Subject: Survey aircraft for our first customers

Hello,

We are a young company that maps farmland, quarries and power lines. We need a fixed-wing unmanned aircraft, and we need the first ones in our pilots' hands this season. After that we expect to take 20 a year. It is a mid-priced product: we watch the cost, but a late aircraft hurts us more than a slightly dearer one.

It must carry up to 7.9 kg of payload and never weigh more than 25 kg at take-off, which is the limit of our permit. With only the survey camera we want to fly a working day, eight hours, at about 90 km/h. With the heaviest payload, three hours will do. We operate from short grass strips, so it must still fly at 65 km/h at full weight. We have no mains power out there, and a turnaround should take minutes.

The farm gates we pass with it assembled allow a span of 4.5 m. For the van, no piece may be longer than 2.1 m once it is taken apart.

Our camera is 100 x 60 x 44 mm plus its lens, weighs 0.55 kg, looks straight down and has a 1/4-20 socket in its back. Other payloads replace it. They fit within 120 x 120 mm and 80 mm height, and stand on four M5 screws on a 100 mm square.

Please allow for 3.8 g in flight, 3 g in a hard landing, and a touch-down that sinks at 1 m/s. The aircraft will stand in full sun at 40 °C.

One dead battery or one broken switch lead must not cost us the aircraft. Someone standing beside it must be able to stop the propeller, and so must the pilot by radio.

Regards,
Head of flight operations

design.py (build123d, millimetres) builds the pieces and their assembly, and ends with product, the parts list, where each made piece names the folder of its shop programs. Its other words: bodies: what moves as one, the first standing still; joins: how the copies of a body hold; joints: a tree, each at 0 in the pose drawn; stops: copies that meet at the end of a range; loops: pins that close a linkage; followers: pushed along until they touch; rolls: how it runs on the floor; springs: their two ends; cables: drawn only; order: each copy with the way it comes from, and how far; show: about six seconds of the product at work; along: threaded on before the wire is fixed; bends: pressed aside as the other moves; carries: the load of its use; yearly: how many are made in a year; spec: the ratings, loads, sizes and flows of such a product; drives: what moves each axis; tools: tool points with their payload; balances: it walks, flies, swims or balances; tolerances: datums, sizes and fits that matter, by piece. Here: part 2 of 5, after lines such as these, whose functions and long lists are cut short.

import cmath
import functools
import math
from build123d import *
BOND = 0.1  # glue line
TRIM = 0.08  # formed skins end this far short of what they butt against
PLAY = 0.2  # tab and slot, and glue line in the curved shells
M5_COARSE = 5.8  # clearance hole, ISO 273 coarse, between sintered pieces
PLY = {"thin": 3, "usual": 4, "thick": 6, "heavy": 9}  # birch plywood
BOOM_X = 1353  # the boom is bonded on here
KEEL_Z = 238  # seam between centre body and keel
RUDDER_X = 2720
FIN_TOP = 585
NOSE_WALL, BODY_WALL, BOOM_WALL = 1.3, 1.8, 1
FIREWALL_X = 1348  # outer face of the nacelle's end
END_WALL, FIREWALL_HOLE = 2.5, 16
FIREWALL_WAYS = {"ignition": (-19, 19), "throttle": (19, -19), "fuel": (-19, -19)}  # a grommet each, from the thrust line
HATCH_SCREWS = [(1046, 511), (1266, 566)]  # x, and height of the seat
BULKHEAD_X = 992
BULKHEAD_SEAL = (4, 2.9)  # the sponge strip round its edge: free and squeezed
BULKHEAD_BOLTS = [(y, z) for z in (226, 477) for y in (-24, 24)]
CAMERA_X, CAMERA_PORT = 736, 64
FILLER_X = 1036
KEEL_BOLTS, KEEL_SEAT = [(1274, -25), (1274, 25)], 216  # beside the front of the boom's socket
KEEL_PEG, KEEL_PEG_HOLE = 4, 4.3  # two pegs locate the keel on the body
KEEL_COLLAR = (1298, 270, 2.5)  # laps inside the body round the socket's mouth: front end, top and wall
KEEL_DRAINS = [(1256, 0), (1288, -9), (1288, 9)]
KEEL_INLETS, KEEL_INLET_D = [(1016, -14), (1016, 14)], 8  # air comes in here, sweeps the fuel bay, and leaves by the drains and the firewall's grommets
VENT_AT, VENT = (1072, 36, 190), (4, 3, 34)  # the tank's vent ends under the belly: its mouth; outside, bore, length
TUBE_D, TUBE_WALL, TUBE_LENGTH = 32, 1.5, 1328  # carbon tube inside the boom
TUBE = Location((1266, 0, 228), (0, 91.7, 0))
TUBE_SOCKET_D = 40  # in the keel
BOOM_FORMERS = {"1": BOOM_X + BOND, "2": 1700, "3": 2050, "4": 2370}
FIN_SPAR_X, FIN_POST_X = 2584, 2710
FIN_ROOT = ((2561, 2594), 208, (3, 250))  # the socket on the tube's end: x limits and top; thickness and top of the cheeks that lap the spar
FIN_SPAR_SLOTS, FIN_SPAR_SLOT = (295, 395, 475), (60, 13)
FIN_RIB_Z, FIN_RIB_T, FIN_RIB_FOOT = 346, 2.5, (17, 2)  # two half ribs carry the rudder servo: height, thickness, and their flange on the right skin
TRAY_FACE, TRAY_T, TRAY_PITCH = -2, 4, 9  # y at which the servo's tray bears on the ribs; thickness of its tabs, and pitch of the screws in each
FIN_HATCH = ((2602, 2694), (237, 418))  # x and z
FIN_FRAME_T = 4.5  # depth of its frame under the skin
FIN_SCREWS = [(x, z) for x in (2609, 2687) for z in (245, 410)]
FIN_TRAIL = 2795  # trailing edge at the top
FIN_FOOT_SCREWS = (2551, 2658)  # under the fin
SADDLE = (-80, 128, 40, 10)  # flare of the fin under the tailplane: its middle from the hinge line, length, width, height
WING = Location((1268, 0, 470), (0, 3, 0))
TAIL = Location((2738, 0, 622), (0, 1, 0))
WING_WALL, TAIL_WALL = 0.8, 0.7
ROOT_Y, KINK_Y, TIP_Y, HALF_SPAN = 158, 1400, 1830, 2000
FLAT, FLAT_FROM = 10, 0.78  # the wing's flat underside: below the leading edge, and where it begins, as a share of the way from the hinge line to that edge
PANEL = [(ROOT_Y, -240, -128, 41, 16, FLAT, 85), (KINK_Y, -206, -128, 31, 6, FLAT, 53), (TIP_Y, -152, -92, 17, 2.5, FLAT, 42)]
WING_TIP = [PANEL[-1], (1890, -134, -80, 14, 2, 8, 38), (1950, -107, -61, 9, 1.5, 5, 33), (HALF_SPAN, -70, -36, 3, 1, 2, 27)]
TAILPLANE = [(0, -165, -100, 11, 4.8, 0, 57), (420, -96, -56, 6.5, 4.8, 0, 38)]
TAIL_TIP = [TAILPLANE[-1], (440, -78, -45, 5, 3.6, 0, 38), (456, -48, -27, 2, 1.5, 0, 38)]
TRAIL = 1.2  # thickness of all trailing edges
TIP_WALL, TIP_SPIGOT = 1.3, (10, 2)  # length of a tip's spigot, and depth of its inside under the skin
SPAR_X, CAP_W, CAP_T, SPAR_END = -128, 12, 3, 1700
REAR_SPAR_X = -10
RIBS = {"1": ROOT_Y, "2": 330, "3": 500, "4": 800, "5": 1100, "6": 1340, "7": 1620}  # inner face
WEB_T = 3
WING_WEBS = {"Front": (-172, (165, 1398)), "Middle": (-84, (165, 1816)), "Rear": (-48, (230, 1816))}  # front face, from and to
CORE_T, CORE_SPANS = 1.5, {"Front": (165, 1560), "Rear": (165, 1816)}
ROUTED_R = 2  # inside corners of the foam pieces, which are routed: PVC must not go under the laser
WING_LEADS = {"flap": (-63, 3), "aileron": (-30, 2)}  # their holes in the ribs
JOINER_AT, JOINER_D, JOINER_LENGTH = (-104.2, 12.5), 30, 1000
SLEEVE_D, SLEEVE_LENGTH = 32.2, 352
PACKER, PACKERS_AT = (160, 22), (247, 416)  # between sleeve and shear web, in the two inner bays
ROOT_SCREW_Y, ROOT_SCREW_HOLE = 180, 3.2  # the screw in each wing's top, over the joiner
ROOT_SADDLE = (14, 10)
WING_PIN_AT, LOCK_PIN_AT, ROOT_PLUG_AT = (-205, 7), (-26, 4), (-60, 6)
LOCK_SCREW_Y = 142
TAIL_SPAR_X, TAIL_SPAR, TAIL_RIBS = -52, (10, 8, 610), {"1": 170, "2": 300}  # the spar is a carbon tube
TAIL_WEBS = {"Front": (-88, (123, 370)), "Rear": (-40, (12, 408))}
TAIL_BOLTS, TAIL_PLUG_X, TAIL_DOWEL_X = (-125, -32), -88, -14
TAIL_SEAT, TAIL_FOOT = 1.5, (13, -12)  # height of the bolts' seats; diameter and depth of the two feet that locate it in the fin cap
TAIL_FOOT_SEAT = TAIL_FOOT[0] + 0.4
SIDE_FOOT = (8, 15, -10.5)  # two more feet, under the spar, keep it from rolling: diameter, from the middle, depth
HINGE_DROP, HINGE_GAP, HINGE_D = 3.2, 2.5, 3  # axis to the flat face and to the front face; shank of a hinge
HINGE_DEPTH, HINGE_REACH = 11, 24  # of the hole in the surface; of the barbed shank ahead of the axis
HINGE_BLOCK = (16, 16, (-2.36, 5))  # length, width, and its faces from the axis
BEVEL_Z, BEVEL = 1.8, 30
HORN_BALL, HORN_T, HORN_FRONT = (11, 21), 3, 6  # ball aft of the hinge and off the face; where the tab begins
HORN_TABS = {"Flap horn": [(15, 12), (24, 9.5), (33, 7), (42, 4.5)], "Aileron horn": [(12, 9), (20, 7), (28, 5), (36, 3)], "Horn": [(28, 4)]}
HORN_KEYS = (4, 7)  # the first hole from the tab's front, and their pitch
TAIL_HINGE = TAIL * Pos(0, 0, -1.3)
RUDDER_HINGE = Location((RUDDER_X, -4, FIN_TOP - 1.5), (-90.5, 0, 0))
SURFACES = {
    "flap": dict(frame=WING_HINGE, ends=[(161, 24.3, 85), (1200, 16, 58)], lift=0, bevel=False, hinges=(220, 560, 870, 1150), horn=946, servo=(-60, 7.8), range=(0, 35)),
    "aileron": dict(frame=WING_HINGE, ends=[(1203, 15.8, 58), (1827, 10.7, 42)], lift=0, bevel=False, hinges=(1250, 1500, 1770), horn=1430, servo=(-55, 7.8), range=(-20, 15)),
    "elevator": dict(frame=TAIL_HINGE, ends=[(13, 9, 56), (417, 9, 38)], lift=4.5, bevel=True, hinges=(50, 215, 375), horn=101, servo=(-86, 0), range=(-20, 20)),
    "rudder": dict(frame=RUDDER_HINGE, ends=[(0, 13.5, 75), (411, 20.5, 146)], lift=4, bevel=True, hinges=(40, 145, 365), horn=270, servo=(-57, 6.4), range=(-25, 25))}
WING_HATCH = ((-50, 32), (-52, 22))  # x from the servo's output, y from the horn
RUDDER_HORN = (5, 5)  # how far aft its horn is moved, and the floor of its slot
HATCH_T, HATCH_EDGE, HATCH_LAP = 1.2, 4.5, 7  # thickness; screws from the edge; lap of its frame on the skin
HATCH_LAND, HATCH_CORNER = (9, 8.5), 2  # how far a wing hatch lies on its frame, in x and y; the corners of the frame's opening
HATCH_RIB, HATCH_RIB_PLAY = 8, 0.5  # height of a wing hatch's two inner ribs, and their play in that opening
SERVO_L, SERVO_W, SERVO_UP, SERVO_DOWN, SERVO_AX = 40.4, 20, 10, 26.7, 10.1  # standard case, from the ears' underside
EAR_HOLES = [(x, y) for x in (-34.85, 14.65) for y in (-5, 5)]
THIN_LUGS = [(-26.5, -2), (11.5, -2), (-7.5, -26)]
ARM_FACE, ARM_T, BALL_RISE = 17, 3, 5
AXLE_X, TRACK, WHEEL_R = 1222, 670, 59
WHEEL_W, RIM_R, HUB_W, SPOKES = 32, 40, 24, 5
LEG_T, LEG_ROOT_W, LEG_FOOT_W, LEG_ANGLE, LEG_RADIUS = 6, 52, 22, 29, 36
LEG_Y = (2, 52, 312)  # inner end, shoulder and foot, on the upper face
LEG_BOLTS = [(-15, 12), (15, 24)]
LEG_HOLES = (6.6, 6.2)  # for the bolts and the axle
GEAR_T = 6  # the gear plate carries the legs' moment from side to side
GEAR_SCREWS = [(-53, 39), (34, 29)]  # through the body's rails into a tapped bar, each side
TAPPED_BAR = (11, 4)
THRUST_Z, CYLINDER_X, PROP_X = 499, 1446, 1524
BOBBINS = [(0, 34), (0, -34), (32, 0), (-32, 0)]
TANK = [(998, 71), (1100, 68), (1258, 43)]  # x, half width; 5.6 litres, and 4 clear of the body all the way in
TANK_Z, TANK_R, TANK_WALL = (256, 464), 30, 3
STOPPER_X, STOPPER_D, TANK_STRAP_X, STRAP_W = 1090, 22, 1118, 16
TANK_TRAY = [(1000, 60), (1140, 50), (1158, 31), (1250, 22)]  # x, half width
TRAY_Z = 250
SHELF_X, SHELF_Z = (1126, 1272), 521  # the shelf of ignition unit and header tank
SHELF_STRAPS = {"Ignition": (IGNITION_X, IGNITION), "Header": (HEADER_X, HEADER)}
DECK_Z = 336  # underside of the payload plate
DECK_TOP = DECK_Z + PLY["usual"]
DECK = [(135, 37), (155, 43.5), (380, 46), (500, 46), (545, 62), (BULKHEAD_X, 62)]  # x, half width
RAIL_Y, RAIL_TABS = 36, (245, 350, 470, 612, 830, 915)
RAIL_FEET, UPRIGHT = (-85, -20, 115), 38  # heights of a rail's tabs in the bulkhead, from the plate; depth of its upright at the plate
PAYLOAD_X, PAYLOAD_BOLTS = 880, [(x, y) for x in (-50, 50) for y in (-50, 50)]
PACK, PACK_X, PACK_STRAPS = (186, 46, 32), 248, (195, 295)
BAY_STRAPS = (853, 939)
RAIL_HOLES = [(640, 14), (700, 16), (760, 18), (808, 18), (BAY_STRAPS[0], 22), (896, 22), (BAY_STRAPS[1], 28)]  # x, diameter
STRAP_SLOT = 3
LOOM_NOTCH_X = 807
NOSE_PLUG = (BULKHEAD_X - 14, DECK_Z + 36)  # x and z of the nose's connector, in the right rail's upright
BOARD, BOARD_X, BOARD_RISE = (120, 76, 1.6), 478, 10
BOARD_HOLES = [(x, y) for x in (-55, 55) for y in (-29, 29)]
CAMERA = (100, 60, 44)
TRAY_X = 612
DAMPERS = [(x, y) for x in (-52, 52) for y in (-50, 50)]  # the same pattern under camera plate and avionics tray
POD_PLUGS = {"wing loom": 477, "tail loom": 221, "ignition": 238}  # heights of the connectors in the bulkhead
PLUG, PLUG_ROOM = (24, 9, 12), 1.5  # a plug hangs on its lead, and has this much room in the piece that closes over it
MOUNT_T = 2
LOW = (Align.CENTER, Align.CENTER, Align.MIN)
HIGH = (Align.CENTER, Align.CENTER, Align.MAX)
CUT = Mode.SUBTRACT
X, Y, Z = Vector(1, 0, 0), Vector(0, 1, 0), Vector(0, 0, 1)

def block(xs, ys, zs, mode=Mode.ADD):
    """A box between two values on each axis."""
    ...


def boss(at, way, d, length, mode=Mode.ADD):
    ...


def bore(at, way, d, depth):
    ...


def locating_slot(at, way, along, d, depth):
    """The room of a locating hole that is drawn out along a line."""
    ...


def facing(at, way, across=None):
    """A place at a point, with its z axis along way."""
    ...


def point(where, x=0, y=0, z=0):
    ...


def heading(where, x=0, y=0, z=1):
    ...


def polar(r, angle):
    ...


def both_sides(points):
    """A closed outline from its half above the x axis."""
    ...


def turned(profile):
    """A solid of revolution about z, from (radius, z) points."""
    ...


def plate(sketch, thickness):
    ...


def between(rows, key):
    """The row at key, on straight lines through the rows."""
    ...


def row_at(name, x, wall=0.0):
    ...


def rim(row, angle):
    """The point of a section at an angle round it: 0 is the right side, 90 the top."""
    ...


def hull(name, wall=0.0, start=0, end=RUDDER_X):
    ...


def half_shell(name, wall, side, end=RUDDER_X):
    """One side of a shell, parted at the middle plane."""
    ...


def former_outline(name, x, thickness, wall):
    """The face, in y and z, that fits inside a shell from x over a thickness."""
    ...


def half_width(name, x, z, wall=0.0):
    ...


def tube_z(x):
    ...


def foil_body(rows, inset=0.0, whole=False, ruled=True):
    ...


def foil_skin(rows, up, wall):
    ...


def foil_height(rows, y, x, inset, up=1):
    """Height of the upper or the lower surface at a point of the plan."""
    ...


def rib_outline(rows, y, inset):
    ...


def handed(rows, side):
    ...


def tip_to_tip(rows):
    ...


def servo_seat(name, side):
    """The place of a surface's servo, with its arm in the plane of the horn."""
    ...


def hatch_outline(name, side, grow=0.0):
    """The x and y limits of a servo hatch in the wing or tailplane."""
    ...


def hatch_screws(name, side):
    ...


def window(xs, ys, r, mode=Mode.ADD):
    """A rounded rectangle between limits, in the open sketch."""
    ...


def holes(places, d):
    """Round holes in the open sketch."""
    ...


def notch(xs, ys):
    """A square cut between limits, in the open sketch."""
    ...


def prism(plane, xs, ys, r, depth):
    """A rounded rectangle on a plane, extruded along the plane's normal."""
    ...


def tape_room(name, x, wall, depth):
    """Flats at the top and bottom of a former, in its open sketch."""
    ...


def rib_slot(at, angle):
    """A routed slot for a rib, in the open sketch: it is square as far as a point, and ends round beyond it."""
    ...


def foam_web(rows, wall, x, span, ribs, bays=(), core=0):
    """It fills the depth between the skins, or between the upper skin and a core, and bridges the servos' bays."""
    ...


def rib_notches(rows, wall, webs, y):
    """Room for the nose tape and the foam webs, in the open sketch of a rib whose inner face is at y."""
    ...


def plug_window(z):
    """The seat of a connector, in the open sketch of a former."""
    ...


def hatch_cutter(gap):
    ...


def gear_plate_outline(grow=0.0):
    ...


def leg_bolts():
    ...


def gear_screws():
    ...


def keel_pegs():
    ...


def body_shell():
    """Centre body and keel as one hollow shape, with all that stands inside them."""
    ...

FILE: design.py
def make_keel():
    """The belly of the centre body, with the slots of the main legs and the boom's socket."""
    front, (collar_x, collar_top, collar_wall), slot = TUBE.position.X, KEEL_COLLAR, KEEL_Z - LEG_T - 3.5
    with BuildPart() as webs:  # they hand the boom's moment from its socket to the belly
        block((front + 1, front + 5), (-60, 60), (190, KEEL_Z))
        block((front + 1, BOOM_X - 1), (-2, 2), (190, KEEL_SEAT))
        block((collar_x, BOOM_X - 1), (-60, 60), (KEEL_Z - 14, KEEL_Z))
        for x, y in leg_bolts():  # tubes keep the leads out of the bolts' way
            boss((x, y, 190), Z, 14.5, slot + 1 - 190)
        add(hull("pod", BODY_WALL / 2, 900), mode=Mode.INTERSECT)
    with BuildPart() as collar:
        block((collar_x + 1, BOOM_X - END_WALL - 0.5), (-60, 60), (KEEL_Z - 4, collar_top))
        add(hull("pod", BODY_WALL + PLAY, 900), mode=Mode.INTERSECT)
        add(hull("pod", BODY_WALL + PLAY + collar_wall, 900), mode=CUT)
    with BuildPart() as keel:
        add(body_shell())
        block((900, 1400), (-200, 200), (KEEL_Z, 600), CUT)
        add([webs.part, collar.part])
        boss(TUBE.position, heading(TUBE), TUBE_SOCKET_D, 90)
        block((BOOM_X, 1400), (-60, 60), (180, 300), CUT)
        bore(point(TUBE, z=-1), heading(TUBE), TUBE_D + PLAY, 95)
        block((AXLE_X - LEG_ROOT_W / 2 - 0.4, AXLE_X + LEG_ROOT_W / 2 + 0.4), (-100, 100), (slot, KEEL_Z + 1), CUT)
        for x, y in leg_bolts():
            bore((x, y, 190), Z, 11.5, slot + 1 - 190)
        for x, y in KEEL_BOLTS:
            bore((x, y, KEEL_SEAT), Z, M5_COARSE, KEEL_Z - KEEL_SEAT)
            bore((x, y, KEEL_SEAT), -Z, 9.2, 25)
        for x, y in KEEL_DRAINS:
            bore((x, y, 190), Z, 5, 14)
        for x, y in keel_pegs():
            boss((x, y, KEEL_Z - 1), Z, KEEL_PEG, 3.5)
        for x, y in KEEL_INLETS:
            bore((x, y, 190), Z, KEEL_INLET_D, 22)
        bore((FILLER_X, 0, 190), Z, 8.2, 30)
        bore(VENT_AT, Z, VENT[0] + PLAY, VENT[2])
    return keel.part


def make_top_hatch():
    with BuildPart() as room:
        add(hull("nacelle", 1.4))
        for x, z in HATCH_SCREWS:
            bore((x, 0, z), Z, 10, 40)
    with BuildPart() as hatch:
        add(hull("nacelle"))
        add(room.part, mode=CUT)
        add(hatch_cutter(-0.1), mode=Mode.INTERSECT)
        x, z = HATCH_SCREWS[0]
        boss((x, 0, z), Z, 9, 6)
        for x, z in HATCH_SCREWS:
            bore((x, 0, z), Z, 3.4, 40)
            bore((x, 0, hatch_seat(x)), Z, 6.4, 10)
    return hatch.part


def hatch_seat(x):
    return round(row_at("nacelle", x)[2] - 2.5)


def make_firewall():
    with BuildSketch() as wall:
        add(former_outline("nacelle", FIREWALL_X - END_WALL - PLY["heavy"], PLY["heavy"], BODY_WALL + 0.3))
        holes([(y, THRUST_Z + z) for y, z in BOBBINS], 8)
        holes([(y, THRUST_Z + z) for y, z in FIREWALL_WAYS.values()], FIREWALL_HOLE)
    return plate(wall.sketch, PLY["heavy"])


def make_gear_plate():
    with BuildSketch() as gear:
        Polygon(*gear_plate_outline(), align=None)
        holes(leg_bolts(), 6)  # tapped M6
        holes(gear_screws(), 5.5)
        window((AXLE_X - 55, AXLE_X - 31), (-30, 30), 8, CUT)
    return plate(gear.sketch, GEAR_T)


def make_tapped_bar():
    pitch = math.dist(*GEAR_SCREWS)
    with BuildSketch() as bar:
        with Locations((pitch / 2, 0)):
            SlotCenterToCenter(pitch, TAPPED_BAR[0])
        holes([(0, 0), (pitch, 0)], 5)  # tapped M5
    return plate(bar.sketch, TAPPED_BAR[1])


def make_ignition_shelf():
    with BuildSketch() as shelf:
        window(SHELF_X, (-52, 52), 5)
        for x, (length, width, _) in SHELF_STRAPS.values():
            for side in (-1, 1):
                notch((x - STRAP_W / 2 - 1, x + STRAP_W / 2 + 1), (side * (width / 2 - 1), side * (width / 2 + 2)))
                window((x - length / 2 + 4, x + length / 2 - 2), (side * (width / 2 + 8), side * 44), 6, CUT)
    return plate(shelf.sketch, PLY["thin"])


def make_tank_tray():
    with BuildSketch() as tray:
        Polygon(*both_sides(TANK_TRAY)[::-1], align=None)
        for xs, half in (((1020, 1100), 30), ((1150, 1225), 11)):
            window(xs, (-half, half), 10, CUT)
    return plate(tray.sketch, PLY["thin"])


def make_tank_pad():
    with BuildSketch() as pad:
        Polygon(*both_sides([(TANK[0][0] + 20, TANK[0][1] - 25), (TANK[-1][0] - 20, TANK[-1][1] - 25)])[::-1], align=None)
    return plate(pad.sketch, TANK_Z[0] - TRAY_Z - PLY["thin"])


def tank_body(inset=0.0):
    with BuildPart() as body:
        with BuildSketch(Plane.XY.offset(TANK_Z[0] + inset)):
            Polygon(*both_sides(TANK)[::-1], align=None)
            if inset:
                offset(amount=-inset, kind=Kind.INTERSECTION)
        extrude(amount=TANK_Z[1] - TANK_Z[0] - 2 * inset)
        fillet(body.edges(), TANK_R - inset)
    return body.part


def make_fuel_tank():
    with BuildPart() as tank:
        add(tank_body())
        add(tank_body(TANK_WALL), mode=CUT)
        bore((STOPPER_X, 0, TANK_Z[1] + 1), -Z, STOPPER_D, 10)
    return tank.part


# ================================================================ payload frame
def bulkhead_outline(grow=0.0):
    return former_outline("pod", BULKHEAD_X, PLY["usual"], BODY_WALL + BULKHEAD_SEAL[1] - BOND - grow)


def make_bulkhead_seal():
    """Drawn free; the body's wall squeezes it by 27 %."""
    with BuildSketch() as seal:
        add(bulkhead_outline(BULKHEAD_SEAL[0]))
        add(bulkhead_outline(), mode=CUT)
    return plate(seal.sketch, PLY["usual"])


def make_bulkhead():
    """It carries the payload frame, and shuts the fuel bay off from packs and electronics."""
    with BuildSketch() as wall:
        add(bulkhead_outline())
        holes(BULKHEAD_BOLTS, 4.5)
        for z in POD_PLUGS.values():
            plug_window(z)
        for side in (-1, 1):
            notch((side * 7.9, side * 28.1), (DECK_Z - 0.15, DECK_TOP + 0.15))
            for z in RAIL_FEET:
                notch((side * (RAIL_Y - 2.15), side * (RAIL_Y + 2.15)), (DECK_Z + z - 14.1, DECK_Z + z + 14.1))
    return plate(wall.sketch, PLY["usual"])


def make_payload_plate():
    with BuildSketch() as deck:
        Polygon(*both_sides(DECK)[::-1], align=None)
        with Locations((BULKHEAD_X, -18), (BULKHEAD_X, 18)):
            Rectangle(2 * PLY["usual"], 20)
        window((CAMERA_X - CAMERA[0] / 2 - 3, CAMERA_X + CAMERA[0] / 2 + 3), (-CAMERA[1] / 2 - 2, CAMERA[1] / 2 + 2), 3, CUT)
        for x, length, half in ((PACK_X - 3, 70, 15), (BOARD_X - 8, 90, 22), (BOARD_X + 73, 30, 22), (PAYLOAD_X, 64, 15)):  # the third is for leads
            window((x - length / 2, x + length / 2), (-half, half), 10, CUT)
        holes([(BOARD_X + x, y) for x, y in BOARD_HOLES], 3.4)
        holes([(at + x, y) for at in (CAMERA_X, TRAY_X) for x, y in DAMPERS], 4.5)
        holes([(PAYLOAD_X + x, y) for x, y in PAYLOAD_BOLTS], 5.5)
        for side in (-1, 1):
            window((LOOM_NOTCH_X - 6, LOOM_NOTCH_X + 6), (side * 48, side * 70), 5, CUT)
            for xs in [(x - 12.1, x + 12.1) for x in RAIL_TABS] + [(BULKHEAD_X - UPRIGHT - BOND, BULKHEAD_X + 1)]:
                notch(xs, (side * (RAIL_Y - 2.1), side * (RAIL_Y + 2.1)))
            for x in PACK_STRAPS:
                notch((x - STRAP_W / 2 - 1, x + STRAP_W / 2 + 1), (side * (PACK[1] / 2 - BOND), side * (PACK[1] / 2 + STRAP_SLOT)))
    return plate(deck.sketch, PLY["usual"])


def make_payload_rail():
    """Its knee and its upright take the frame's moment straight to the bulkhead's bolts."""
    end, (low, top) = BULKHEAD_X, (z - DECK_Z for _, z in BULKHEAD_BOLTS[1:3])
    with BuildSketch() as rail:
        Polygon((145, 0), (145, -7), (410, -22), (780, -40), (900, -50), (end - 12, low), (end, low), (end, top), (end - 12, top), (end - UPRIGHT, 0), align=None)
        with Locations(*[(x, 0) for x in RAIL_TABS]):
            Rectangle(24, 2 * PLY["usual"])
        with Locations(*[(end, z) for z in RAIL_FEET]):
            Rectangle(2 * PLY["usual"], 28)
        for x, d in RAIL_HOLES:
            holes([(x, -d)], d)
        for x in BAY_STRAPS:
            notch((x - STRAP_W / 2 - 1, x + STRAP_W / 2 + 1), (-2, 1))
        x, z = NOSE_PLUG[0], NOSE_PLUG[1] - DECK_Z
        notch((x - PLUG[1] / 2 - BOND, x + PLUG[1] / 2 + BOND), (z - PLUG[0] / 2 - BOND, z + PLUG[0] / 2 + BOND))
    return plate(rail.sketch, PLY["usual"])


def damped_plate(cuts):
    with BuildSketch() as mount:
        RectangleRounded(2 * DAMPERS[-1][0] + 16, 2 * DAMPERS[-1][1] + 16, 8)
        holes(DAMPERS, 4.5)
        cuts()
    return plate(mount.sketch, MOUNT_T)


def make_camera_plate():
    def cuts():
        holes([(0, 0)], 6.6)  # for the 1/4-20 camera screw
        for side in (-1, 1):
            window((-38, 38), (side * 22, side * 50), 8, CUT)
    return damped_plate(cuts)


def make_avionics_tray():
    def cuts():
        for x in (-24, 24):
            window((x - 14, x + 14), (-14, 14), 6, CUT)
    return damped_plate(cuts)


def make_power_board():
    with BuildSketch() as board:
        RectangleRounded(*BOARD[:2], 3)
        holes(BOARD_HOLES, 3.2)
    return plate(board.sketch, BOARD[2])


# ================================================================ boom and fin
def fin_prism(grow, y0=-40, y1=0):
    """The fin hatch's outline, drawn across the left skin."""
    (x0, x1), (z0, z1) = FIN_HATCH
    return prism(Plane.XZ.offset(-y1), (x0 - grow, x1 + grow), (z0 - grow, z1 + grow), 5 + grow, y1 - y0)


def rudder_slot():
    """x and z limits of the slot for the rudder servo's arm."""
    at = point(servo_seat("rudder", 1), z=ARM_FACE - ARM_T / 2)
    return (round(at.X) - 18, round(at.X) + 18), (round(at.Z) - 4, round(at.Z) + 4)


def fin_foot_screws():
    """The places on the skin of the two screws under the fin, with z pointing out and x aft."""
    runs = [(x, rim(row_at("boom", x + 5), -90) - rim(row_at("boom", x - 5), -90)) for x in FIN_FOOT_SCREWS]
    return [facing(rim(row_at("boom", x), -90), Y.cross(run), run) for x, run in runs]


def boom_half(side):
    with BuildPart() as shell:
        add(half_shell("boom", BOOM_WALL, side))
        block((BOOM_X + TRIM, RUDDER_X + 1), (side * TRIM, side * 50), (150, FIN_TOP), Mode.INTERSECT)
        add(fin_prism(0.5) if side < 0 else prism(Plane.XZ, *rudder_slot(), 3, -40), mode=CUT)
        for where in fin_foot_screws():
            bore(point(where, z=1), -heading(where), 3.2, 4)
    return shell.part


def make_left_boom_shell():
    return boom_half(-1)


def make_right_boom_shell():
    return boom_half(1)


def make_screw_pad():
    """Bonded across the seam in the fin's foot, for one of the screws there."""
    with BuildPart() as pad:
        boss((-8, 0, -15), X, 30, 16)
        block((-8, 8), (-5, 5), (-4.5, 0), Mode.INTERSECT)
        bore((0, 0, 0), -Z, 2.3, 4.5)
    return pad.part


def boom_former(x):
    with BuildSketch() as former:
        add(former_outline("boom", x, PLY["usual"], BOOM_WALL))
        if x > BOOM_FORMERS["1"]:
            tape_room("boom", x, BOOM_WALL, 4.5)
        holes([(0, tube_z(x + PLY["usual"] / 2))], TUBE_D + 0.3)
    return plate(former.sketch, PLY["usual"])


def make_boom_former_1():
    return boom_former(BOOM_FORMERS["1"])


def make_boom_former_2():
    return boom_former(BOOM_FORMERS["2"])


def make_boom_former_3():
    return boom_former(BOOM_FORMERS["3"])


def make_boom_former_4():
    return boom_former(BOOM_FORMERS["4"])


def make_fin_root():
    """A socket on the tube's end, bonded to both skins all round; the fin's spar stands between its cheeks.

    Its 33 mm lap hands the fin's moment to the tube, and the 1 kN with which the shells pull on it in the sun, at under 0.5 MPa each.
    """
    xs, top, (cheek, high) = FIN_ROOT
    spar = (FIN_SPAR_X - BOND, FIN_SPAR_X + PLY["usual"] + BOND)
    with BuildPart() as root:
        block(xs, (-30, 30), (150, top))
        block((spar[0] - cheek, spar[1] + cheek), (-30, 30), (top, high))
        block(spar, (-30, 30), (top, high), CUT)
        add(hull("boom", BOOM_WALL + PLAY, 2480), mode=Mode.INTERSECT)
        add(prism(Plane.YZ.offset(xs[0]), (-6, 6), (top + 8, high - 8), 5, xs[1] - xs[0]), mode=CUT)
        bore(point(TUBE, z=TUBE_LENGTH - 50), heading(TUBE), TUBE_D + PLAY, 60)
    return root.part


def make_fin_spar():
    with BuildSketch() as spar:
        add(former_outline("boom", FIN_SPAR_X, PLY["usual"], BOOM_WALL))
        notch((-30, 30), (FIN_TOP - 1, 1100))
        notch((-30, 30), (100, FIN_ROOT[1] + BOND))
        with Locations(*[(0, z) for z in FIN_SPAR_SLOTS]):
            SlotOverall(*FIN_SPAR_SLOT, rotation=90, mode=CUT)
    return plate(spar.sketch, PLY["usual"])


def make_fin_post():
    with BuildSketch() as post:
        add(former_outline("boom", FIN_POST_X, PLY["usual"], BOOM_WALL))
        notch((-30, 30), (FIN_TOP - 1, 1100))
        for at in (point(RUDDER_HINGE, y=y) for y in SURFACES["rudder"]["hinges"]):
            notch((-20, at.Y + HINGE_D / 2 + BOND), (at.Z - HINGE_D / 2 - BOND, at.Z + HINGE_D / 2 + BOND))
    return plate(post.sketch, PLY["usual"])


def fin_screws():
    """Where the heads of the fin hatch's screws bear."""
    return [Vector(x, -round(half_width("boom", x, z) + 0.7, 1), z) for x, z in FIN_SCREWS]


def make_fin_frame():
    """Bonded inside the left skin; the hatch is screwed to it."""
    (x0, x1), (z0, z1) = FIN_HATCH
    with BuildPart() as frame:
        add(hull("boom", BOOM_WALL + PLAY, 2480))
        add(hull("boom", BOOM_WALL + FIN_FRAME_T, 2480), mode=CUT)
        add(fin_prism(6, y1=-1), mode=Mode.INTERSECT)
        add(prism(Plane.XZ, (x0 + 12, x1 - 9), (z0 + 15, z1 - 15), 4, 40), mode=CUT)
        for at in fin_screws():
            boss(at + Y * 3.5, Y, 7, 6.5)
            bore(at, Y, 2.3, 10)
    return frame.part


EAR_LUG = 8  # length and height
EAR_LUGS = ((SERVO_AX + 0.3, SERVO_AX + EAR_LUG), (SERVO_AX - SERVO_L - EAR_LUG, SERVO_AX - SERVO_L - 0.3))


def ear_lugs(across):
    """Two lugs for a standard servo's ears, in the servo's frame; across are their limits."""
    with BuildPart() as lugs:
        for xs in EAR_LUGS:
            block(xs, across, (-EAR_LUG, 0))
        for x, y in EAR_HOLES:
            bore((x, y, 0), -Z, 2.3, EAR_LUG)
    return lugs.part


def tray_tabs():
    """The x limits of the two tabs of the rudder servo's tray."""
    return [tuple(servo_seat("rudder", 1).position.X + x for x in xs) for xs in EAR_LUGS]


def tray_screws():
    """Where the heads of the tray's screws bear; a driver reaches them through the hatch's opening."""
    return [Vector(sum(xs) / 2, TRAY_FACE - TRAY_T, FIN_RIB_Z + way * TRAY_PITCH / 2) for xs in tray_tabs() for way in (-1, 1)]


def fin_rib(end, tab):
    """It runs along the right skin, from the fin's spar or post to a seat for one tab of the servo's tray."""
    way, (high, thick) = math.copysign(1, tab[0] - end), FIN_RIB_FOOT
    near, far = sorted(tab, key=lambda x: abs(x - end))
    zs, web = ((FIN_RIB_Z - h / 2, FIN_RIB_Z + h / 2) for h in (high, FIN_RIB_T))
    with BuildPart() as foot:
        block((end, far), (0, 30), zs)
        add(hull("boom", BOOM_WALL + PLAY + thick, 2480), mode=CUT)
    with BuildPart() as rib:
        block((end, near - way * PLAY), (-30, 30), web)
        add(hull("boom", BOOM_WALL + FIN_FRAME_T + PLAY, 2480), mode=Mode.INTERSECT)  # clear of the hatch's frame
        block((end, far), (0, 30), web)
        block((end, end + way * 3), (-30, 30), zs)  # pad on the spar or post
        block((near - way, far), (TRAY_FACE, 30), zs)  # seat
        add(foot.part)
        add(hull("boom", BOOM_WALL + PLAY, 2480), mode=Mode.INTERSECT)
        if way > 0:
            add(prism(Plane.XY.offset(web[0]), (end + 11, near - 7), (-6.5, 6.5), 4, FIN_RIB_T), mode=CUT)  # way for the leads
        for at in tray_screws():
            bore(at, Y, 2.3, 14)
    return rib.part


def make_front_fin_rib():
    return fin_rib(FIN_SPAR_X + PLY["usual"] + BOND, tray_tabs()[1])


def make_rear_fin_rib():
    return fin_rib(FIN_POST_X - BOND, tray_tabs()[0])


def make_servo_tray():
    """The rudder servo is screwed to it on the bench; it then goes in by the hatch, and is screwed to both ribs."""
    seat, (rear, front) = servo_seat("rudder", 1), tray_tabs()
    low, cheek = seat.position.Z + 1, -SERVO_W / 2 - 0.2
    with BuildPart() as tray:
        add(ear_lugs((-8.5, 8.5)).moved(seat))
        block((front[0], rear[1]), (cheek - 1.3, cheek), (low, FIN_RIB_Z - TRAY_PITCH))  # bridge beside the servo's case
        for xs in (rear, front):
            block(xs, (cheek - 1.3, TRAY_FACE), (low, FIN_RIB_Z - TRAY_PITCH))
            block(xs, (TRAY_FACE - TRAY_T, TRAY_FACE), (low, FIN_RIB_Z + FIN_RIB_FOOT[0] / 2))
        for x, y in EAR_HOLES:
            bore(point(seat, x, y), -heading(seat), 2.3, EAR_LUG)
        for at in tray_screws():
            bore(at, Y, 3.2, TRAY_T)
    return tray.part


def make_fin_hatch():
    with BuildPart() as hatch:
        add(hull("boom", 0, 2480))
        add(hull("boom", BOOM_WALL + 0.18, 2480), mode=CUT)
        add(fin_prism(0, y1=-1), mode=Mode.INTERSECT)
        for at in fin_screws():
            boss(at, Y, 7, 1.3)
            bore(at, Y, 3.2, 4)
    return hatch.part


def tail_plug():
    return TAIL * Pos(TAIL_PLUG_X, 0, -11.5)

def make_fin_cap():
    """Closes the fin between its spar and its post; the tailplane is bolted down on its saddle."""
    front, rear = FIN_SPAR_X + PLY["usual"] + BOND, FIN_POST_X - BOND
    middle, length, width, high = SADDLE
    with BuildPart() as spigot:
        with BuildSketch(Plane.XY.offset(FIN_TOP + 2)):
            Polygon(*both_sides([(x, half_width("boom", x, FIN_TOP, BOOM_WALL + PLAY)) for x in (front + (rear - front) * k / 10 for k in range(11))])[::-1], align=None)
        extrude(amount=-33)
        block((front + 3, rear - 3), (-20, 20), (FIN_TOP - 40, FIN_TOP - 14), CUT)  # leaves a tongue at each end
    with BuildPart() as saddle:
        for z, shrink in ((-3, 0), (TAIL_FOOT[1], 0), (TAIL_FOOT[1] - high, width - 10)):
            with BuildSketch(Plane.XY.offset(z)):
                with Locations((middle, 0)):
                    SlotOverall(length - shrink / 2, width - shrink)
        loft(ruled=True)
    with BuildPart() as cap:
        add(hull("boom", 0, 2480))
        block((2500, 2800), (-30, 30), (FIN_TOP + BOND, 619), Mode.INTERSECT)
        add([spigot.part, saddle.part.moved(TAIL)])
        half = half_width("boom", RUDDER_X, FIN_TOP + 15) - 0.4
        with BuildSketch(Plane.XY.offset(FIN_TOP + BOND)):
            Polygon(*both_sides([(RUDDER_X - 1, half), (FIN_TRAIL, TRAIL / 2)])[::-1], align=None)
        extrude(amount=32.5)
        add(foil_body(tip_to_tip(TAILPLANE), -0.6).moved(TAIL * Pos(0.3, 0, 0)), mode=CUT)  # the skin stands clear; the four feet bear
        with Locations(TAIL * Pos(TAIL_SPAR_X, 0, SIDE_FOOT[2])):  # seat of the side feet
            Box(SIDE_FOOT[0] + 2, width + 2, 5, align=LOW, mode=CUT)
        add(tail_fairing(0.2).moved(TAIL), mode=CUT)
        for x in TAIL_BOLTS:
            bore(point(TAIL, x), -heading(TAIL), 6, 25)
        ahead, behind = (point(TAIL, x, 0, TAIL_FOOT[1]) for x in TAIL_BOLTS)  # seats of the tailplane's feet
        bore(behind, heading(TAIL), TAIL_FOOT_SEAT, 10)
        add(locating_slot(ahead, heading(TAIL), behind - ahead, TAIL_FOOT_SEAT, 10), mode=CUT)
        bore(point(TAIL, TAIL_DOWEL_X), -heading(TAIL), 4.1, 14)
        with Locations(tail_plug() * Pos(0, 0, 2)):
            Box(PLUG[0] + PLAY, PLUG[1] + PLAY, PLUG[2] + 2, align=HIGH, mode=CUT)
        add(prism(Plane.XY.offset(FIN_TOP - 15), (2625, 2690), (-4, 4), 3, 31), mode=CUT)  # way for the leads
        for xs, half in (((2625, 2696), 6), ((2716, 2752), 3)):
            add(prism(Plane.XY.offset(FIN_TOP - 15), xs, (-half, half), 2.5, 27 if half > 3 else 40), mode=CUT)
    return cap.part


# ================================================================ wing panels
def root_screw(side):
    """The place on the upper skin of the screw over the joiner, with z pointing out."""
    x = JOINER_AT[0]
    ahead, at, behind = (Vector(x + dx, side * ROOT_SCREW_Y, foil_height(PANEL, ROOT_SCREW_Y, x + dx, 0)) for dx in (-3, 0, 3))
    return facing(at + Z * TRIM / 2, (behind - ahead).cross(Y), behind - ahead)


def wing_skin(side, up):
    with BuildPart() as skin:
        add(foil_skin(handed(PANEL, side), up, WING_WALL))
        block((-300, 1), (0, side * (TIP_Y - TRIM)), (up * TRIM, up * 50), Mode.INTERSECT)
        for name in ("flap", "aileron") * (up < 0):
            add(prism(Plane.XY.offset(-FLAT - 1), *hatch_outline(name, side, 0.5), 5, 3), mode=CUT)
        if up > 0:
            with Locations(root_screw(side)):
                Cylinder(ROOT_SCREW_HOLE / 2, 5, mode=CUT)
    return skin.part


def make_left_upper_skin():
    return wing_skin(-1, 1)


def make_left_lower_skin():
    return wing_skin(-1, -1)


def make_right_upper_skin():
    return wing_skin(1, 1)


def make_right_lower_skin():
    return wing_skin(1, -1)


INSIDE = WING_WALL + BOND
FLOOR = INSIDE - FLAT  # where what stands on the lower skin begins
CAP_Y = (ROOT_Y + PLY["thick"] + BOND, SPAR_END)
CAP_LINE = [(y, foil_height(PANEL, y, SPAR_X - CAP_W / 2, INSIDE + 0.05)) for y in (CAP_Y[0], KINK_Y, 1500, 1600, SPAR_END)]  # top of the upper cap
HALF_LAP = 6
CORE_X = {"Front": (WING_WEBS["Front"][0] + WEB_T + BOND, SPAR_X - CAP_W / 2 - BOND), "Rear": (SPAR_X + CAP_W / 2 + BOND, REAR_SPAR_X - BOND)}
SLEEVE_FOOT = JOINER_AT[0] + 16  # the ribs that hold the joiner's sleeve stand on the skin as far aft as this; elsewhere they stand on the cores


def front_core_edge(y):
    """It lies behind the front web, and on the flat of the skin."""
    return max(CORE_X["Front"][0], FLAT_FROM * between(PANEL, y)[1])


def wing_rib(number):
    y = RIBS[number]
    thickness = PLY["thick"] if y == ROOT_Y else PLY["thin"]
    top = between(PANEL, y)[3]
    with BuildSketch() as rib:
        add(rib_outline(PANEL, y + thickness, INSIDE))
        notch((REAR_SPAR_X - BOND, 5), (-20, 40))
        holes([JOINER_AT] if y < ROOT_Y + SLEEVE_LENGTH else [(JOINER_AT[0], top / 2 - 5)], SLEEVE_D + PLAY if y < ROOT_Y + SLEEVE_LENGTH else round(0.65 * top))
        if y == ROOT_Y:
            holes([WING_PIN_AT], 6.1)
            holes([LOCK_PIN_AT], 10.1)
            window((-190, -140), (0, 24), 11, CUT)
            (x, z), a, b = ROOT_PLUG_AT, PLUG[0] / 2 + PLUG_ROOM, PLUG[1] / 2 + PLUG_ROOM
            window((x - a, x + a), (z - b, z + b), 1.5, CUT)
        else:
            caps = (SPAR_X - CAP_W / 2 - BOND, SPAR_X + CAP_W / 2 + BOND)
            notch((SPAR_X - 1.6, SPAR_X + 1.6), (HALF_LAP, 50))
            notch(caps, (between(CAP_LINE, y + thickness)[1] - CAP_T - 0.05, 50))
            notch(caps, (-20, FLOOR + CAP_T + 0.05))
            rib_notches(PANEL, WING_WALL, WING_WEBS, y)
            on_core = (-20, FLOOR + CORE_T + BOND)
            notch((SLEEVE_FOOT if y < ROOT_Y + SLEEVE_LENGTH else SPAR_X, 5), on_core)
            if y < CORE_SPANS["Front"][1]:
                notch((front_core_edge(y) - PLAY, SPAR_X), on_core)
        if ROOT_Y < y < KINK_Y:
            holes([(SPAR_X - 22, top / 2 - 5)], round(0.6 * top))
            holes(WING_LEADS.values(), 10)
    return plate(rib.sketch, thickness)


def make_wing_rib_1():
    return wing_rib("1")


def make_wing_rib_2():
    return wing_rib("2")


def make_wing_rib_3():
    return wing_rib("3")


def make_wing_rib_4():
    return wing_rib("4")


def make_wing_rib_5():
    return wing_rib("5")


def make_wing_rib_6():
    return wing_rib("6")


def make_wing_rib_7():
    return wing_rib("7")


def make_spar_web():
    """The shear web between the two carbon caps; it is half-lapped with the ribs."""
    with BuildSketch() as web:
        Polygon(*[(y, FLOOR + CAP_T + BOND) for y in CAP_Y], *[(y, z - CAP_T - BOND) for y, z in CAP_LINE[::-1]], align=None)
        for y in list(RIBS.values())[1:]:
            notch((y - BOND, y + PLY["thin"] + BOND), (-20, HALF_LAP + BOND))
    return plate(web.sketch, PLY["thin"])


def wing_web(which):
    x, span = WING_WEBS[which]
    bays = [(y0 - 28, y1 + 8) for name in WING_LEADS for y0, y1 in hatch_outline(name, 1)[1:] if x > SPAR_X]
    return foam_web(PANEL, WING_WALL, x, span, [y for y in RIBS.values() if span[0] < y < span[1]], bays, (CORE_T + BOND) * (x > SPAR_X))


def make_front_wing_web():
    return wing_web("Front")


def make_middle_wing_web():
    return wing_web("Middle")


def make_rear_wing_web():
    return wing_web("Rear")


def make_front_skin_core():
    (start, end), rear = CORE_SPANS["Front"], CORE_X["Front"][1]
    ys = (start, RIBS["5"], KINK_Y, end)
    with BuildSketch() as core:
        Polygon((rear, start), (rear, end), *[(front_core_edge(y), y) for y in ys[::-1]], align=None)
    return plate(core.sketch, CORE_T)


def make_rear_skin_core():
    """It leaves room for the hatch frames, the hinge blocks and the feet of the ribs that hold the sleeve."""
    (x0, x1), (y0, y1), (length, width, _) = CORE_X["Rear"], CORE_SPANS["Rear"], HINGE_BLOCK
    with BuildSketch() as core:
        with Locations((x0, y0)):
            Rectangle(x1 - x0, y1 - y0, align=Align.MIN)
        for name in WING_LEADS:
            window(*hatch_outline(name, 1, HATCH_LAP + PLAY), 8, CUT)
            for y in SURFACES[name]["hinges"]:
                window((REAR_SPAR_X - length - 1, 0), (y - width / 2 - 1, y + width / 2 + 1), ROUTED_R, CUT)
        for y in RIBS.values():
            if ROOT_Y < y < ROOT_Y + SLEEVE_LENGTH:
                rib_slot((SLEEVE_FOOT, y + PLY["thin"] / 2), 0)
    return plate(core.sketch, CORE_T)


def make_hinge_block():
    """Bonded to the front of a rear spar; a hinge's whole shank is bedded in it."""
    length, width, zs = HINGE_BLOCK
    with BuildPart() as seat:
        block((REAR_SPAR_X - length, REAR_SPAR_X - BOND), (-width / 2, width / 2), zs)
        bore((REAR_SPAR_X, 0, 0), -X, HINGE_D + 0.1, length)
    return seat.part


def make_rear_spar():
    end = TIP_Y - 14
    top = [(y, foil_height(PANEL, y, REAR_SPAR_X + PLY["usual"], INSIDE)) for y in (end, KINK_Y, ROOT_Y)]
    with BuildSketch() as spar:
        Polygon((ROOT_Y, FLOOR), (end, FLOOR), *top, align=None)
        for y in SURFACES["flap"]["hinges"] + SURFACES["aileron"]["hinges"]:
            notch((y - HINGE_D / 2 - BOND, y + HINGE_D / 2 + BOND), (-20, HINGE_DROP - FLAT + HINGE_D / 2 + BOND))
    return plate(spar.sketch, PLY["usual"])


def make_sleeve_packer():
    """Hands the joiner's load from the sleeve to the shear web."""
    with BuildSketch() as packer:
        Rectangle(*PACKER)
    return plate(packer.sketch, PLY["thick"])


def make_sleeve_saddle():
    """Bonded on the sleeve, it props the upper skin where the wing is handled, and takes the screw there."""
    (x, z), (length, width), screw = JOINER_AT, ROOT_SADDLE, Pos(0, -ROOT_SCREW_Y) * root_screw(1)
    with BuildPart() as saddle:
        with BuildSketch(Plane.XZ):
            add(rib_outline(PANEL, ROOT_SCREW_Y + width / 2, INSIDE))
            with Locations((x, z)):
                Rectangle(length, 40, align=(Align.CENTER, Align.MIN), mode=Mode.INTERSECT)
            holes([JOINER_AT], SLEEVE_D + PLAY)
        extrude(amount=width / 2, both=True)
        bore(screw.position, -heading(screw), 2.3, 8)
    return saddle.part


def make_joiner_stop():
    with BuildSketch() as stop:
        Circle(JOINER_D / 2)
        Circle(3, mode=CUT)  # lets the air out
    return plate(stop.sketch, PLY["thick"])


def make_hatch_frame():
    (x0, x1), (y0, y1) = WING_HATCH
    with BuildSketch() as frame:
        RectangleRounded(x1 - x0 + 2 * HATCH_LAP, y1 - y0 + 2 * HATCH_LAP, 8)
        RectangleRounded(x1 - x0 - 2 * HATCH_LAND[0], y1 - y0 - 2 * HATCH_LAND[1], HATCH_CORNER, mode=CUT)
        with GridLocations(x1 - x0 - 2 * HATCH_EDGE, y1 - y0 - 2 * HATCH_EDGE, 2, 2):
            Circle(0.8, mode=CUT)
    return plate(frame.sketch, PLY["thick"])


def hatch_ribs(side):
    """A rib behind each of a wing servo's lugs leads the pushrod's load out to the hatch's screws."""
    x, (rear_lug, front_lug) = SURFACES["aileron"]["servo"][0], EAR_LUGS
    xs, ys = (hatch_outline("aileron", side, -land - HATCH_RIB_PLAY)[i] for i, land in enumerate(HATCH_LAND))
    with BuildPart() as ribs:
        with BuildSketch(Plane.XY.offset(FLOOR)):
            window(xs, ys, HATCH_CORNER - HATCH_RIB_PLAY)
        extrude(amount=HATCH_RIB)
        block((x + front_lug[0], x + rear_lug[1]), ys, (FLOOR, FLOOR + HATCH_RIB), CUT)
    return ribs.part


def servo_hatch(side):
    """Carries a wing servo on its side; built where the aileron's lies."""
    x, y = SURFACES["aileron"]["servo"][0], SURFACES["aileron"]["horn"]
    with BuildPart() as hatch:
        add(prism(Plane.XY.offset(FLOOR), *hatch_outline("aileron", side), 4.5, -HATCH_T))
        add(ear_lugs((side * 10.6, -side * 9)).moved(WING.inverse() * servo_seat("aileron", side)))
        add(hatch_ribs(side))
        add(prism(Plane.XY.offset(FLOOR), (x - 21, x + 18), (side * (y - 2.5), side * (y + 10)), 2, -HATCH_T), mode=CUT)
        for at in hatch_screws("aileron", side):
            bore((*at, FLOOR), -Z, 2.5, HATCH_T)
    return hatch.part


def make_left_servo_hatch():
    return servo_hatch(-1)


def make_right_servo_hatch():
    return servo_hatch(1)


def tip(rows, side, wall, end):
    """A raked tip, hollow as far as its end, with a spigot that is bonded between the skins."""
    root, (length, deep) = rows[0], TIP_SPIGOT
    hollow = [between(rows, root[0] + 4), *(row for row in rows[1:] if row[0] < end), between(rows, end)]

    def inside(row, inset):
        y, nose, crest, top, rear, flat, _ = row
        return y, nose + 5 * inset, crest + 2, top - inset, rear - inset, max(flat - inset, 0), 0

    with BuildPart() as part:
        add(foil_body(handed(rows, side), whole=True, ruled=False))
        add(foil_body(handed([(root[0] + y, *root[1:]) for y in (-length, 0.5)], side), wall + 0.15))
        block((-3, 1), (side * (root[0] - length - 1), side * root[0]), (-20, 20), CUT)
        room = [*(inside((root[0] + y, *root[1:]), deep) for y in (-length - 1, 1)), *(inside(row, TIP_WALL) for row in hollow)]
        add(foil_body(handed(room, side)).moved(Pos(-2 * deep - 0.5, 0, 0)), mode=CUT)
        if root[5]:  # the wing's tip is hollow behind the hinge line too
            for y, *_, rear, flat, trail in hollow[:2]:
                with BuildSketch(Plane.XZ.offset(-side * y)):
                    Polygon((-8, TIP_WALL + 0.2 - flat), (0.7 * trail, TIP_WALL + 0.2 - flat), (0, rear - TIP_WALL - 0.3), (-8, rear - TIP_WALL - 0.3), align=None)
            loft(ruled=True, mode=CUT)
    return part.part


def make_left_wing_tip():
    return tip(WING_TIP, -1, WING_WALL, 1978)


def make_right_wing_tip():
    return tip(WING_TIP, 1, WING_WALL, 1978)


LOCK_PIN_D, LOCK_PIN_L, LOCK_PIN_THREAD = 10, 30, LOCK_SCREW_Y - ROOT_Y - PLY["thick"]


def make_lock_pin():
    """The wing's rear incidence pin; a screw through it keeps the panel on the joiner."""
    with BuildPart() as pin:
        r = LOCK_PIN_D / 2
        add(turned([(0, -LOCK_PIN_L), (r - 0.8, -LOCK_PIN_L), (r, 0.8 - LOCK_PIN_L), (r, 0), (r + 2, 0), (r + 2, 1.5), (r + 1.5, 2), (0, 2)]))
        bore((-r, 0, LOCK_PIN_THREAD), X, 4, LOCK_PIN_D)
    return pin.part


# ================================================================ tailplane
def tail_openings(up):
    """Round holes (x, y, d) and windows (xs, ys, corner) of a tailplane skin."""
    if up > 0:
        return [(x, 0, 10.5) for x in TAIL_BOLTS], []
    a, b = PLUG[0] / 2 + PLUG_ROOM, PLUG[1] / 2 + PLUG_ROOM
    plug = ((TAIL_PLUG_X - a, TAIL_PLUG_X + a), (-b, b), 2.5)
    feet = [(x, 0, TAIL_FOOT[0] + 1) for x in TAIL_BOLTS] + [(TAIL_SPAR_X, side * SIDE_FOOT[1], SIDE_FOOT[0] + 1) for side in (-1, 1)]
    return [*feet, (TAIL_DOWEL_X, 0, 5)], [plug] + [(*hatch_outline("elevator", side, 0.5), 5) for side in (-1, 1)]


def tail_skin(up):
    rounds, windows = tail_openings(up)
    with BuildPart() as skin:
        add(foil_skin(tip_to_tip(TAILPLANE), up, TAIL_WALL))
        block((-200, 1), (TRIM - TAILPLANE[-1][0], TAILPLANE[-1][0] - TRIM), (up * TRIM, up * 20), Mode.INTERSECT)
        for x, y, d in rounds:
            bore((x, y, -15), Z, d, 30)
        for outline in windows:
            add(prism(Plane.XY, *outline, -15), mode=CUT)
    return skin.part


def make_upper_tail_skin():
    return tail_skin(1)


def make_lower_tail_skin():
    return tail_skin(-1)


def tail_fairing(grow=0.0):
    """The fixed trailing edge between the elevators."""
    rear, trail = TAILPLANE[0][4] + grow, TAILPLANE[0][6] + 10 * grow
    with BuildPart() as fairing:
        with BuildSketch(Plane.XZ):
            Polygon(*both_sides([(0.2 - 2 * grow, rear), (trail, TRAIL / 2 + grow)])[::-1], align=None)
        extrude(amount=11, both=True)
    return fairing.part


def tail_screws(side):
    """Where the heads of an elevator hatch's screws bear, in the tailplane's frame."""
    return [Vector(x, y, -round(foil_height(TAILPLANE, y, x, 0) + 0.9, 1)) for x, y in hatch_screws("elevator", side)]


def make_tail_core():
    """The tailplane's centre rib, with the spar's boss, the bolts' seats and the frames of both servo hatches."""
    xs, (_, reach) = hatch_outline("elevator", 1, 5)
    with BuildPart() as stock:
        block((-170, 1), (-11, 11), (-12, 12))
        block(xs, (-reach, reach), (-12, -4))
        block((TAIL_SPAR_X - 9, TAIL_SPAR_X + 9), (-SADDLE[2] / 2, SADDLE[2] / 2), (-12, 12))
    with BuildPart() as core:
        add(foil_body(tip_to_tip(TAILPLANE), TAIL_WALL + BOND))
        add(stock.part, mode=Mode.INTERSECT)
        block((-1, 1), (-11, 11), (-3.5, 3.5))
        add(tail_fairing())
        for side in (-1, 1):
            boss((TAIL_SPAR_X, side * SIDE_FOOT[1], SIDE_FOOT[2]), Z, SIDE_FOOT[0], -SIDE_FOOT[2])
        bore((TAIL_SPAR_X, -reach, 0), Y, TAIL_SPAR[0] + PLAY, 2 * reach)
        for x in TAIL_BOLTS:
            boss((x, 0, TAIL_FOOT[1]), Z, TAIL_FOOT[0], -TAIL_FOOT[1])
            bore((x, 0, TAIL_FOOT[1]), Z, M5_COARSE, 24)
            bore((x, 0, TAIL_SEAT), Z, 10.2, 12)
        bore((TAIL_DOWEL_X, 0, -12), Z, 4.2, 14)
        add(prism(Plane.XY.offset(2), *tail_openings(-1)[1][0], -14), mode=CUT)  # room for the plug
        block((TAIL_PLUG_X - 8, TAIL_PLUG_X + 8), (-12, 12), (0.6, 12), CUT)  # way for the leads
        for side in (-1, 1):
            add(prism(Plane.XY, *hatch_outline("elevator", side, -7.5), 3, -15), mode=CUT)
            for at in tail_screws(side):
                bore(at, Z, 1.8, 10)
    return core.part


def thin_posts(across):
    """Three posts for a thin servo's lugs, in the servo's frame: across are the lugs' face and the posts' feet."""
    with BuildPart() as posts:
        for x, z in THIN_LUGS:
            way = Y * math.copysign(1, across[1])
            boss((x, across[0], z), way, 6, abs(across[1] - across[0]))
            bore((x, across[0], z), way, 1.8, 5)
    return posts.part


def tail_hatch(side):
    x, y = SURFACES["elevator"]["servo"][0], SURFACES["elevator"]["horn"]
    rows = handed(TAILPLANE, side)
    with BuildPart() as posts:
        add(thin_posts((side, side * 12)).moved(TAIL.inverse() * servo_seat("elevator", side)))
        add(foil_body(rows, 0.2), mode=Mode.INTERSECT)
    with BuildPart() as hatch:
        add(foil_body(rows, -0.5))
        add(foil_body(rows, TAIL_WALL + 0.08), mode=CUT)
        add(prism(Plane.XY, *hatch_outline("elevator", side), 4.5, -15), mode=Mode.INTERSECT)
        add(posts.part)
        add(prism(Plane.XY, (x - 11, x + 11), (side * (y - 2.5), side * (y + 2.5)), 2, -15), mode=CUT)
        for at in tail_screws(side):
            boss(at, Z, 5.4, 1.1)
            bore(at, Z, 2.5, 3)
    return hatch.part


def make_left_tail_hatch():
    return tail_hatch(-1)


def make_right_tail_hatch():
    return tail_hatch(1)


def make_left_tail_tip():
    return tip(TAIL_TIP, -1, TAIL_WALL, 446)


def make_right_tail_tip():
    return tip(TAIL_TIP, 1, TAIL_WALL, 446)


def make_tail_rear_spar():
    """One each side of the core; the elevator's hinges pass its notches into their blocks."""
    end = TAILPLANE[-1][0] - 12
    top = [(y, foil_height(TAILPLANE, y, REAR_SPAR_X + PLY["thin"], TAIL_WALL + BOND)) for y in (11.1, *(end * k / 4 for k in range(1, 5)))]
    with BuildSketch() as spar:
        Polygon(*both_sides(top)[::-1], align=None)
        for y in SURFACES["elevator"]["hinges"]:
            notch((y - HINGE_D / 2 - BOND, y + HINGE_D / 2 + BOND), (-12, point(TAIL.inverse() * TAIL_HINGE).Z + HINGE_D / 2 + BOND))
    return plate(spar.sketch, PLY["thin"])


def tail_web(which):
    return foam_web(TAILPLANE, TAIL_WALL, *TAIL_WEBS[which], [y - PLY["thin"] / 2 for y in TAIL_RIBS.values()])


def make_front_tail_web():
    return tail_web("Front")


def make_rear_tail_web():
    return tail_web("Rear")


def tail_rib(y):
    with BuildSketch() as rib:
        add(rib_outline(TAILPLANE, y + PLY["thin"] / 2, TAIL_WALL + BOND))
        notch((REAR_SPAR_X - BOND, 5), (-12, 12))
        holes([(TAIL_SPAR_X, 0)], TAIL_SPAR[0] + BOND)
        rib_notches(TAILPLANE, TAIL_WALL, TAIL_WEBS, y - PLY["thin"] / 2)
    return plate(rib.sketch, PLY["thin"])


def make_tail_rib_1():
    return tail_rib(TAIL_RIBS["1"])


def make_tail_rib_2():
    return tail_rib(TAIL_RIBS["2"])


# ================================================================ control surfaces
def wedge_back(name, end):
    """The points (x, z) of a surface's front and sloping back at one end, from the top of the upright front to the trailing edge."""
    _, thickness, trail = end
    top = thickness - HINGE_DROP
    front = [(HINGE_GAP, BEVEL_Z), (HINGE_GAP + (top - BEVEL_Z) * math.tan(math.radians(BEVEL)), top)] if SURFACES[name]["bevel"] else [(HINGE_GAP, top)]
    return [*front, (trail, TRAIL - HINGE_DROP)]


def horn_of(name):
    return {"flap": "Flap horn", "aileron": "Aileron horn"}.get(name, "Horn")


def horn_slot(name):
    """Where the horn's tab begins, the end and the floor of each step of its slot, and the way in which it stands out."""
    steps = HORN_TABS[horn_of(name)]
    if name == "rudder":
        aft, floor = RUDDER_HORN
        return HORN_FRONT + aft, [(x + aft, floor) for x, _ in steps], 1
    return HORN_FRONT, [(x, deep - HINGE_DROP) for x, deep in steps], -1


def control_surface(name, side):
    surface = SURFACES[name]
    x0, steps, out = horn_slot(name)
    (y0, thick0, trail0), (y1, thick1, trail1) = surface["ends"]
    with BuildPart() as waste:  # what lies over the sloping back
        for y in (y0 - 2, y1 + 2):
            back = wedge_back(name, between(surface["ends"], y))
            ends = [between(pair, x) for pair, x in ((back[:2], HINGE_GAP - 1), (back[-2:], back[-1][0] + 2))]
            with BuildSketch(Plane.XZ.offset(-side * y)):
                Polygon(ends[0], *back[1:-1], ends[1], (ends[1][0], 40), (ends[0][0], 40), align=None)
        loft(ruled=True)
    with BuildPart() as wedge:
        with BuildSketch(Plane.XY.offset(-HINGE_DROP)):
            Polygon((HINGE_GAP, side * y0), (trail0, side * y0), (trail1, side * y1), (HINGE_GAP, side * y1), align=None)
        extrude(amount=max(thick0, thick1) + 1, dir=Z)
        for y in surface["hinges"]:
            bore((HINGE_GAP, side * y, 0), X, HINGE_D + 0.1, HINGE_DEPTH)
        for x1, floor in steps:
            with BuildSketch(Plane.XY.offset(floor)):
                with Locations(((x0 + x1) / 2, side * surface["horn"])):
                    SlotCenterToCenter(x1 - x0, HORN_T + PLAY)
            extrude(amount=out * 20, mode=CUT)
        add(waste.part, mode=CUT)
    return wedge.part


def make_left_flap():
    return control_surface("flap", -1)


def make_right_flap():
    return control_surface("flap", 1)


def make_left_aileron():
    return control_surface("aileron", -1)


def make_right_aileron():
    return control_surface("aileron", 1)


def make_left_elevator():
    return control_surface("elevator", -1)


def make_right_elevator():
    return control_surface("elevator", 1)


def make_rudder():
    return control_surface("rudder", 1)


def keyed_horn(kind):
    """Its tab hangs under the x axis; the ball link's stud is screwed into its tip."""
    steps, (x, high), (first, pitch) = HORN_TABS[kind], HORN_BALL, HORN_KEYS
    starts, end = [HORN_FRONT, *(x1 for x1, _ in steps)], steps[-1][0]
    tab = [corner for x0, (x1, deep) in zip(starts, steps) for corner in ((x0, -deep), (x1, -deep))]
    with BuildSketch() as horn:
        Polygon(*tab, (end, 1), (x + 10, 5), (x + 4, high), (x - 4, high), (HORN_FRONT, 2), align=None)
        with Locations(HORN_BALL):
            Circle(4)
        holes([HORN_BALL], 3)
        for at in range(HORN_FRONT + first, end - 2, pitch):
            deep = next(deep for x1, deep in steps if at + 1 < x1)
            holes([(at, 0.5 - deep / 2)], 2 if deep < 6 else 3.5)
    return plate(horn.sketch, HORN_T)


def make_flap_horn():
    return keyed_horn("Flap horn")


def make_aileron_horn():
    return keyed_horn("Aileron horn")


def make_horn():
    return keyed_horn("Horn")


# ================================================================ landing gear
def leg_line():
    """The main leg's upper face, seen from ahead: y and z of its inner end, shoulder, ankle and toe."""
    y0, y1, y2 = LEG_Y
    return [(y0, KEEL_Z), (y1, KEEL_Z), (y2, KEEL_Z - (y2 - y1) * math.tan(math.radians(LEG_ANGLE))), (y2, WHEEL_R - LEG_FOOT_W / 2)]


def leg_slant():
    """Length of the straight part between the leg's two bends, and how far it begins from the shoulder."""
    (_, (y1, z1), (y2, z2), _), outer = leg_line(), LEG_RADIUS + LEG_T
    setback = [outer * math.tan(math.radians(a / 2)) for a in (LEG_ANGLE, 90 - LEG_ANGLE)]
    return math.hypot(y2 - y1, z2 - z1) - sum(setback), setback[0]


def make_main_leg():
    start, shoulder, ankle, toe = leg_line()
    slant, setback = leg_slant()
    down = Vector(0, *polar(1, -LEG_ANGLE))
    root, foot = LEG_ROOT_W / 2, LEG_FOOT_W / 2
    with BuildPart() as leg:
        with BuildSketch(Plane.YZ) as band:
            with BuildLine():
                FilletPolyline(start, shoulder, ankle, toe, radius=LEG_RADIUS + LEG_T)
                inner = [(y - LEG_T * dy, z - LEG_T * dz) for (y, z), dy, dz in zip(leg_line(), (0, math.tan(math.radians(LEG_ANGLE / 2)), 1, 1),
                                                                                    (1, 1, math.tan(math.radians(45 - LEG_ANGLE / 2)), 0))]
                FilletPolyline(*inner, radius=LEG_RADIUS)
                Line(start, inner[0])
                Line(toe, inner[-1])
            make_face()
        extrude(amount=root, both=True)
        with BuildSketch(Plane(Vector(0, *shoulder) + down * setback, x_dir=down, z_dir=X.cross(down))):  # the taper
            Polygon((0, root), (slant, foot), (400, foot), (400, 50), (0, 50), align=None)
            mirror(about=Plane.XZ)
        extrude(amount=60, both=True, mode=CUT)
        with BuildSketch(Plane.XZ.offset(-toe[0])):  # the round toe
            with Locations((0, WHEEL_R)):
                Rectangle(30, 20, align=(Align.CENTER, Align.MAX))
                Circle(foot, mode=CUT)
        extrude(amount=LEG_T, mode=CUT)
        bore((0, toe[0], WHEEL_R), -Y, LEG_HOLES[1], LEG_T)
        for x, y in LEG_BOLTS:
            bore((x, y, KEEL_Z), -Z, LEG_HOLES[0], LEG_T)
    return leg.part


AXLE_D, AXLE_HEX, AXLE_COLLAR, AXLE_THREAD = 6, 11, 6, 14
AXLE_RELIEF, AXLE_CLIP = (4.6, 2.5), (5, 0.8)  # diameter and width of two grooves
AXLE_STEP = TRACK / 2 - HUB_W / 2 - LEG_Y[2]
AXLE_GROOVE = AXLE_STEP + HUB_W + 0.1


def axle_profile():
    """From the threaded end to the wheel's end; z = 0 bears on the leg."""
    r, root, neck, clip, lip = AXLE_D / 2, AXLE_RELIEF[0] / 2, -AXLE_RELIEF[1], AXLE_CLIP[0] / 2, AXLE_GROOVE + AXLE_CLIP[1]
    return [(root, -AXLE_THREAD), (r, r - root - AXLE_THREAD), (r, neck), (root, neck), (root, 0), (7, 0), (7, AXLE_COLLAR), (4, AXLE_COLLAR), (4, AXLE_STEP), (r, AXLE_STEP),
            (r, AXLE_GROOVE), (clip, AXLE_GROOVE), (clip, lip), (r, lip), (r, lip + 1.2), (r - 0.5, lip + 1.7)]


def make_main_axle():
    profile = axle_profile()
    with BuildPart() as axle:
        add(turned([(0, profile[0][1]), *profile, (0, profile[-1][1])]))
        with BuildSketch():
            RegularPolygon(AXLE_HEX / 2, 6, major_radius=False)
        extrude(amount=50, both=True, mode=Mode.INTERSECT)
    return axle.part
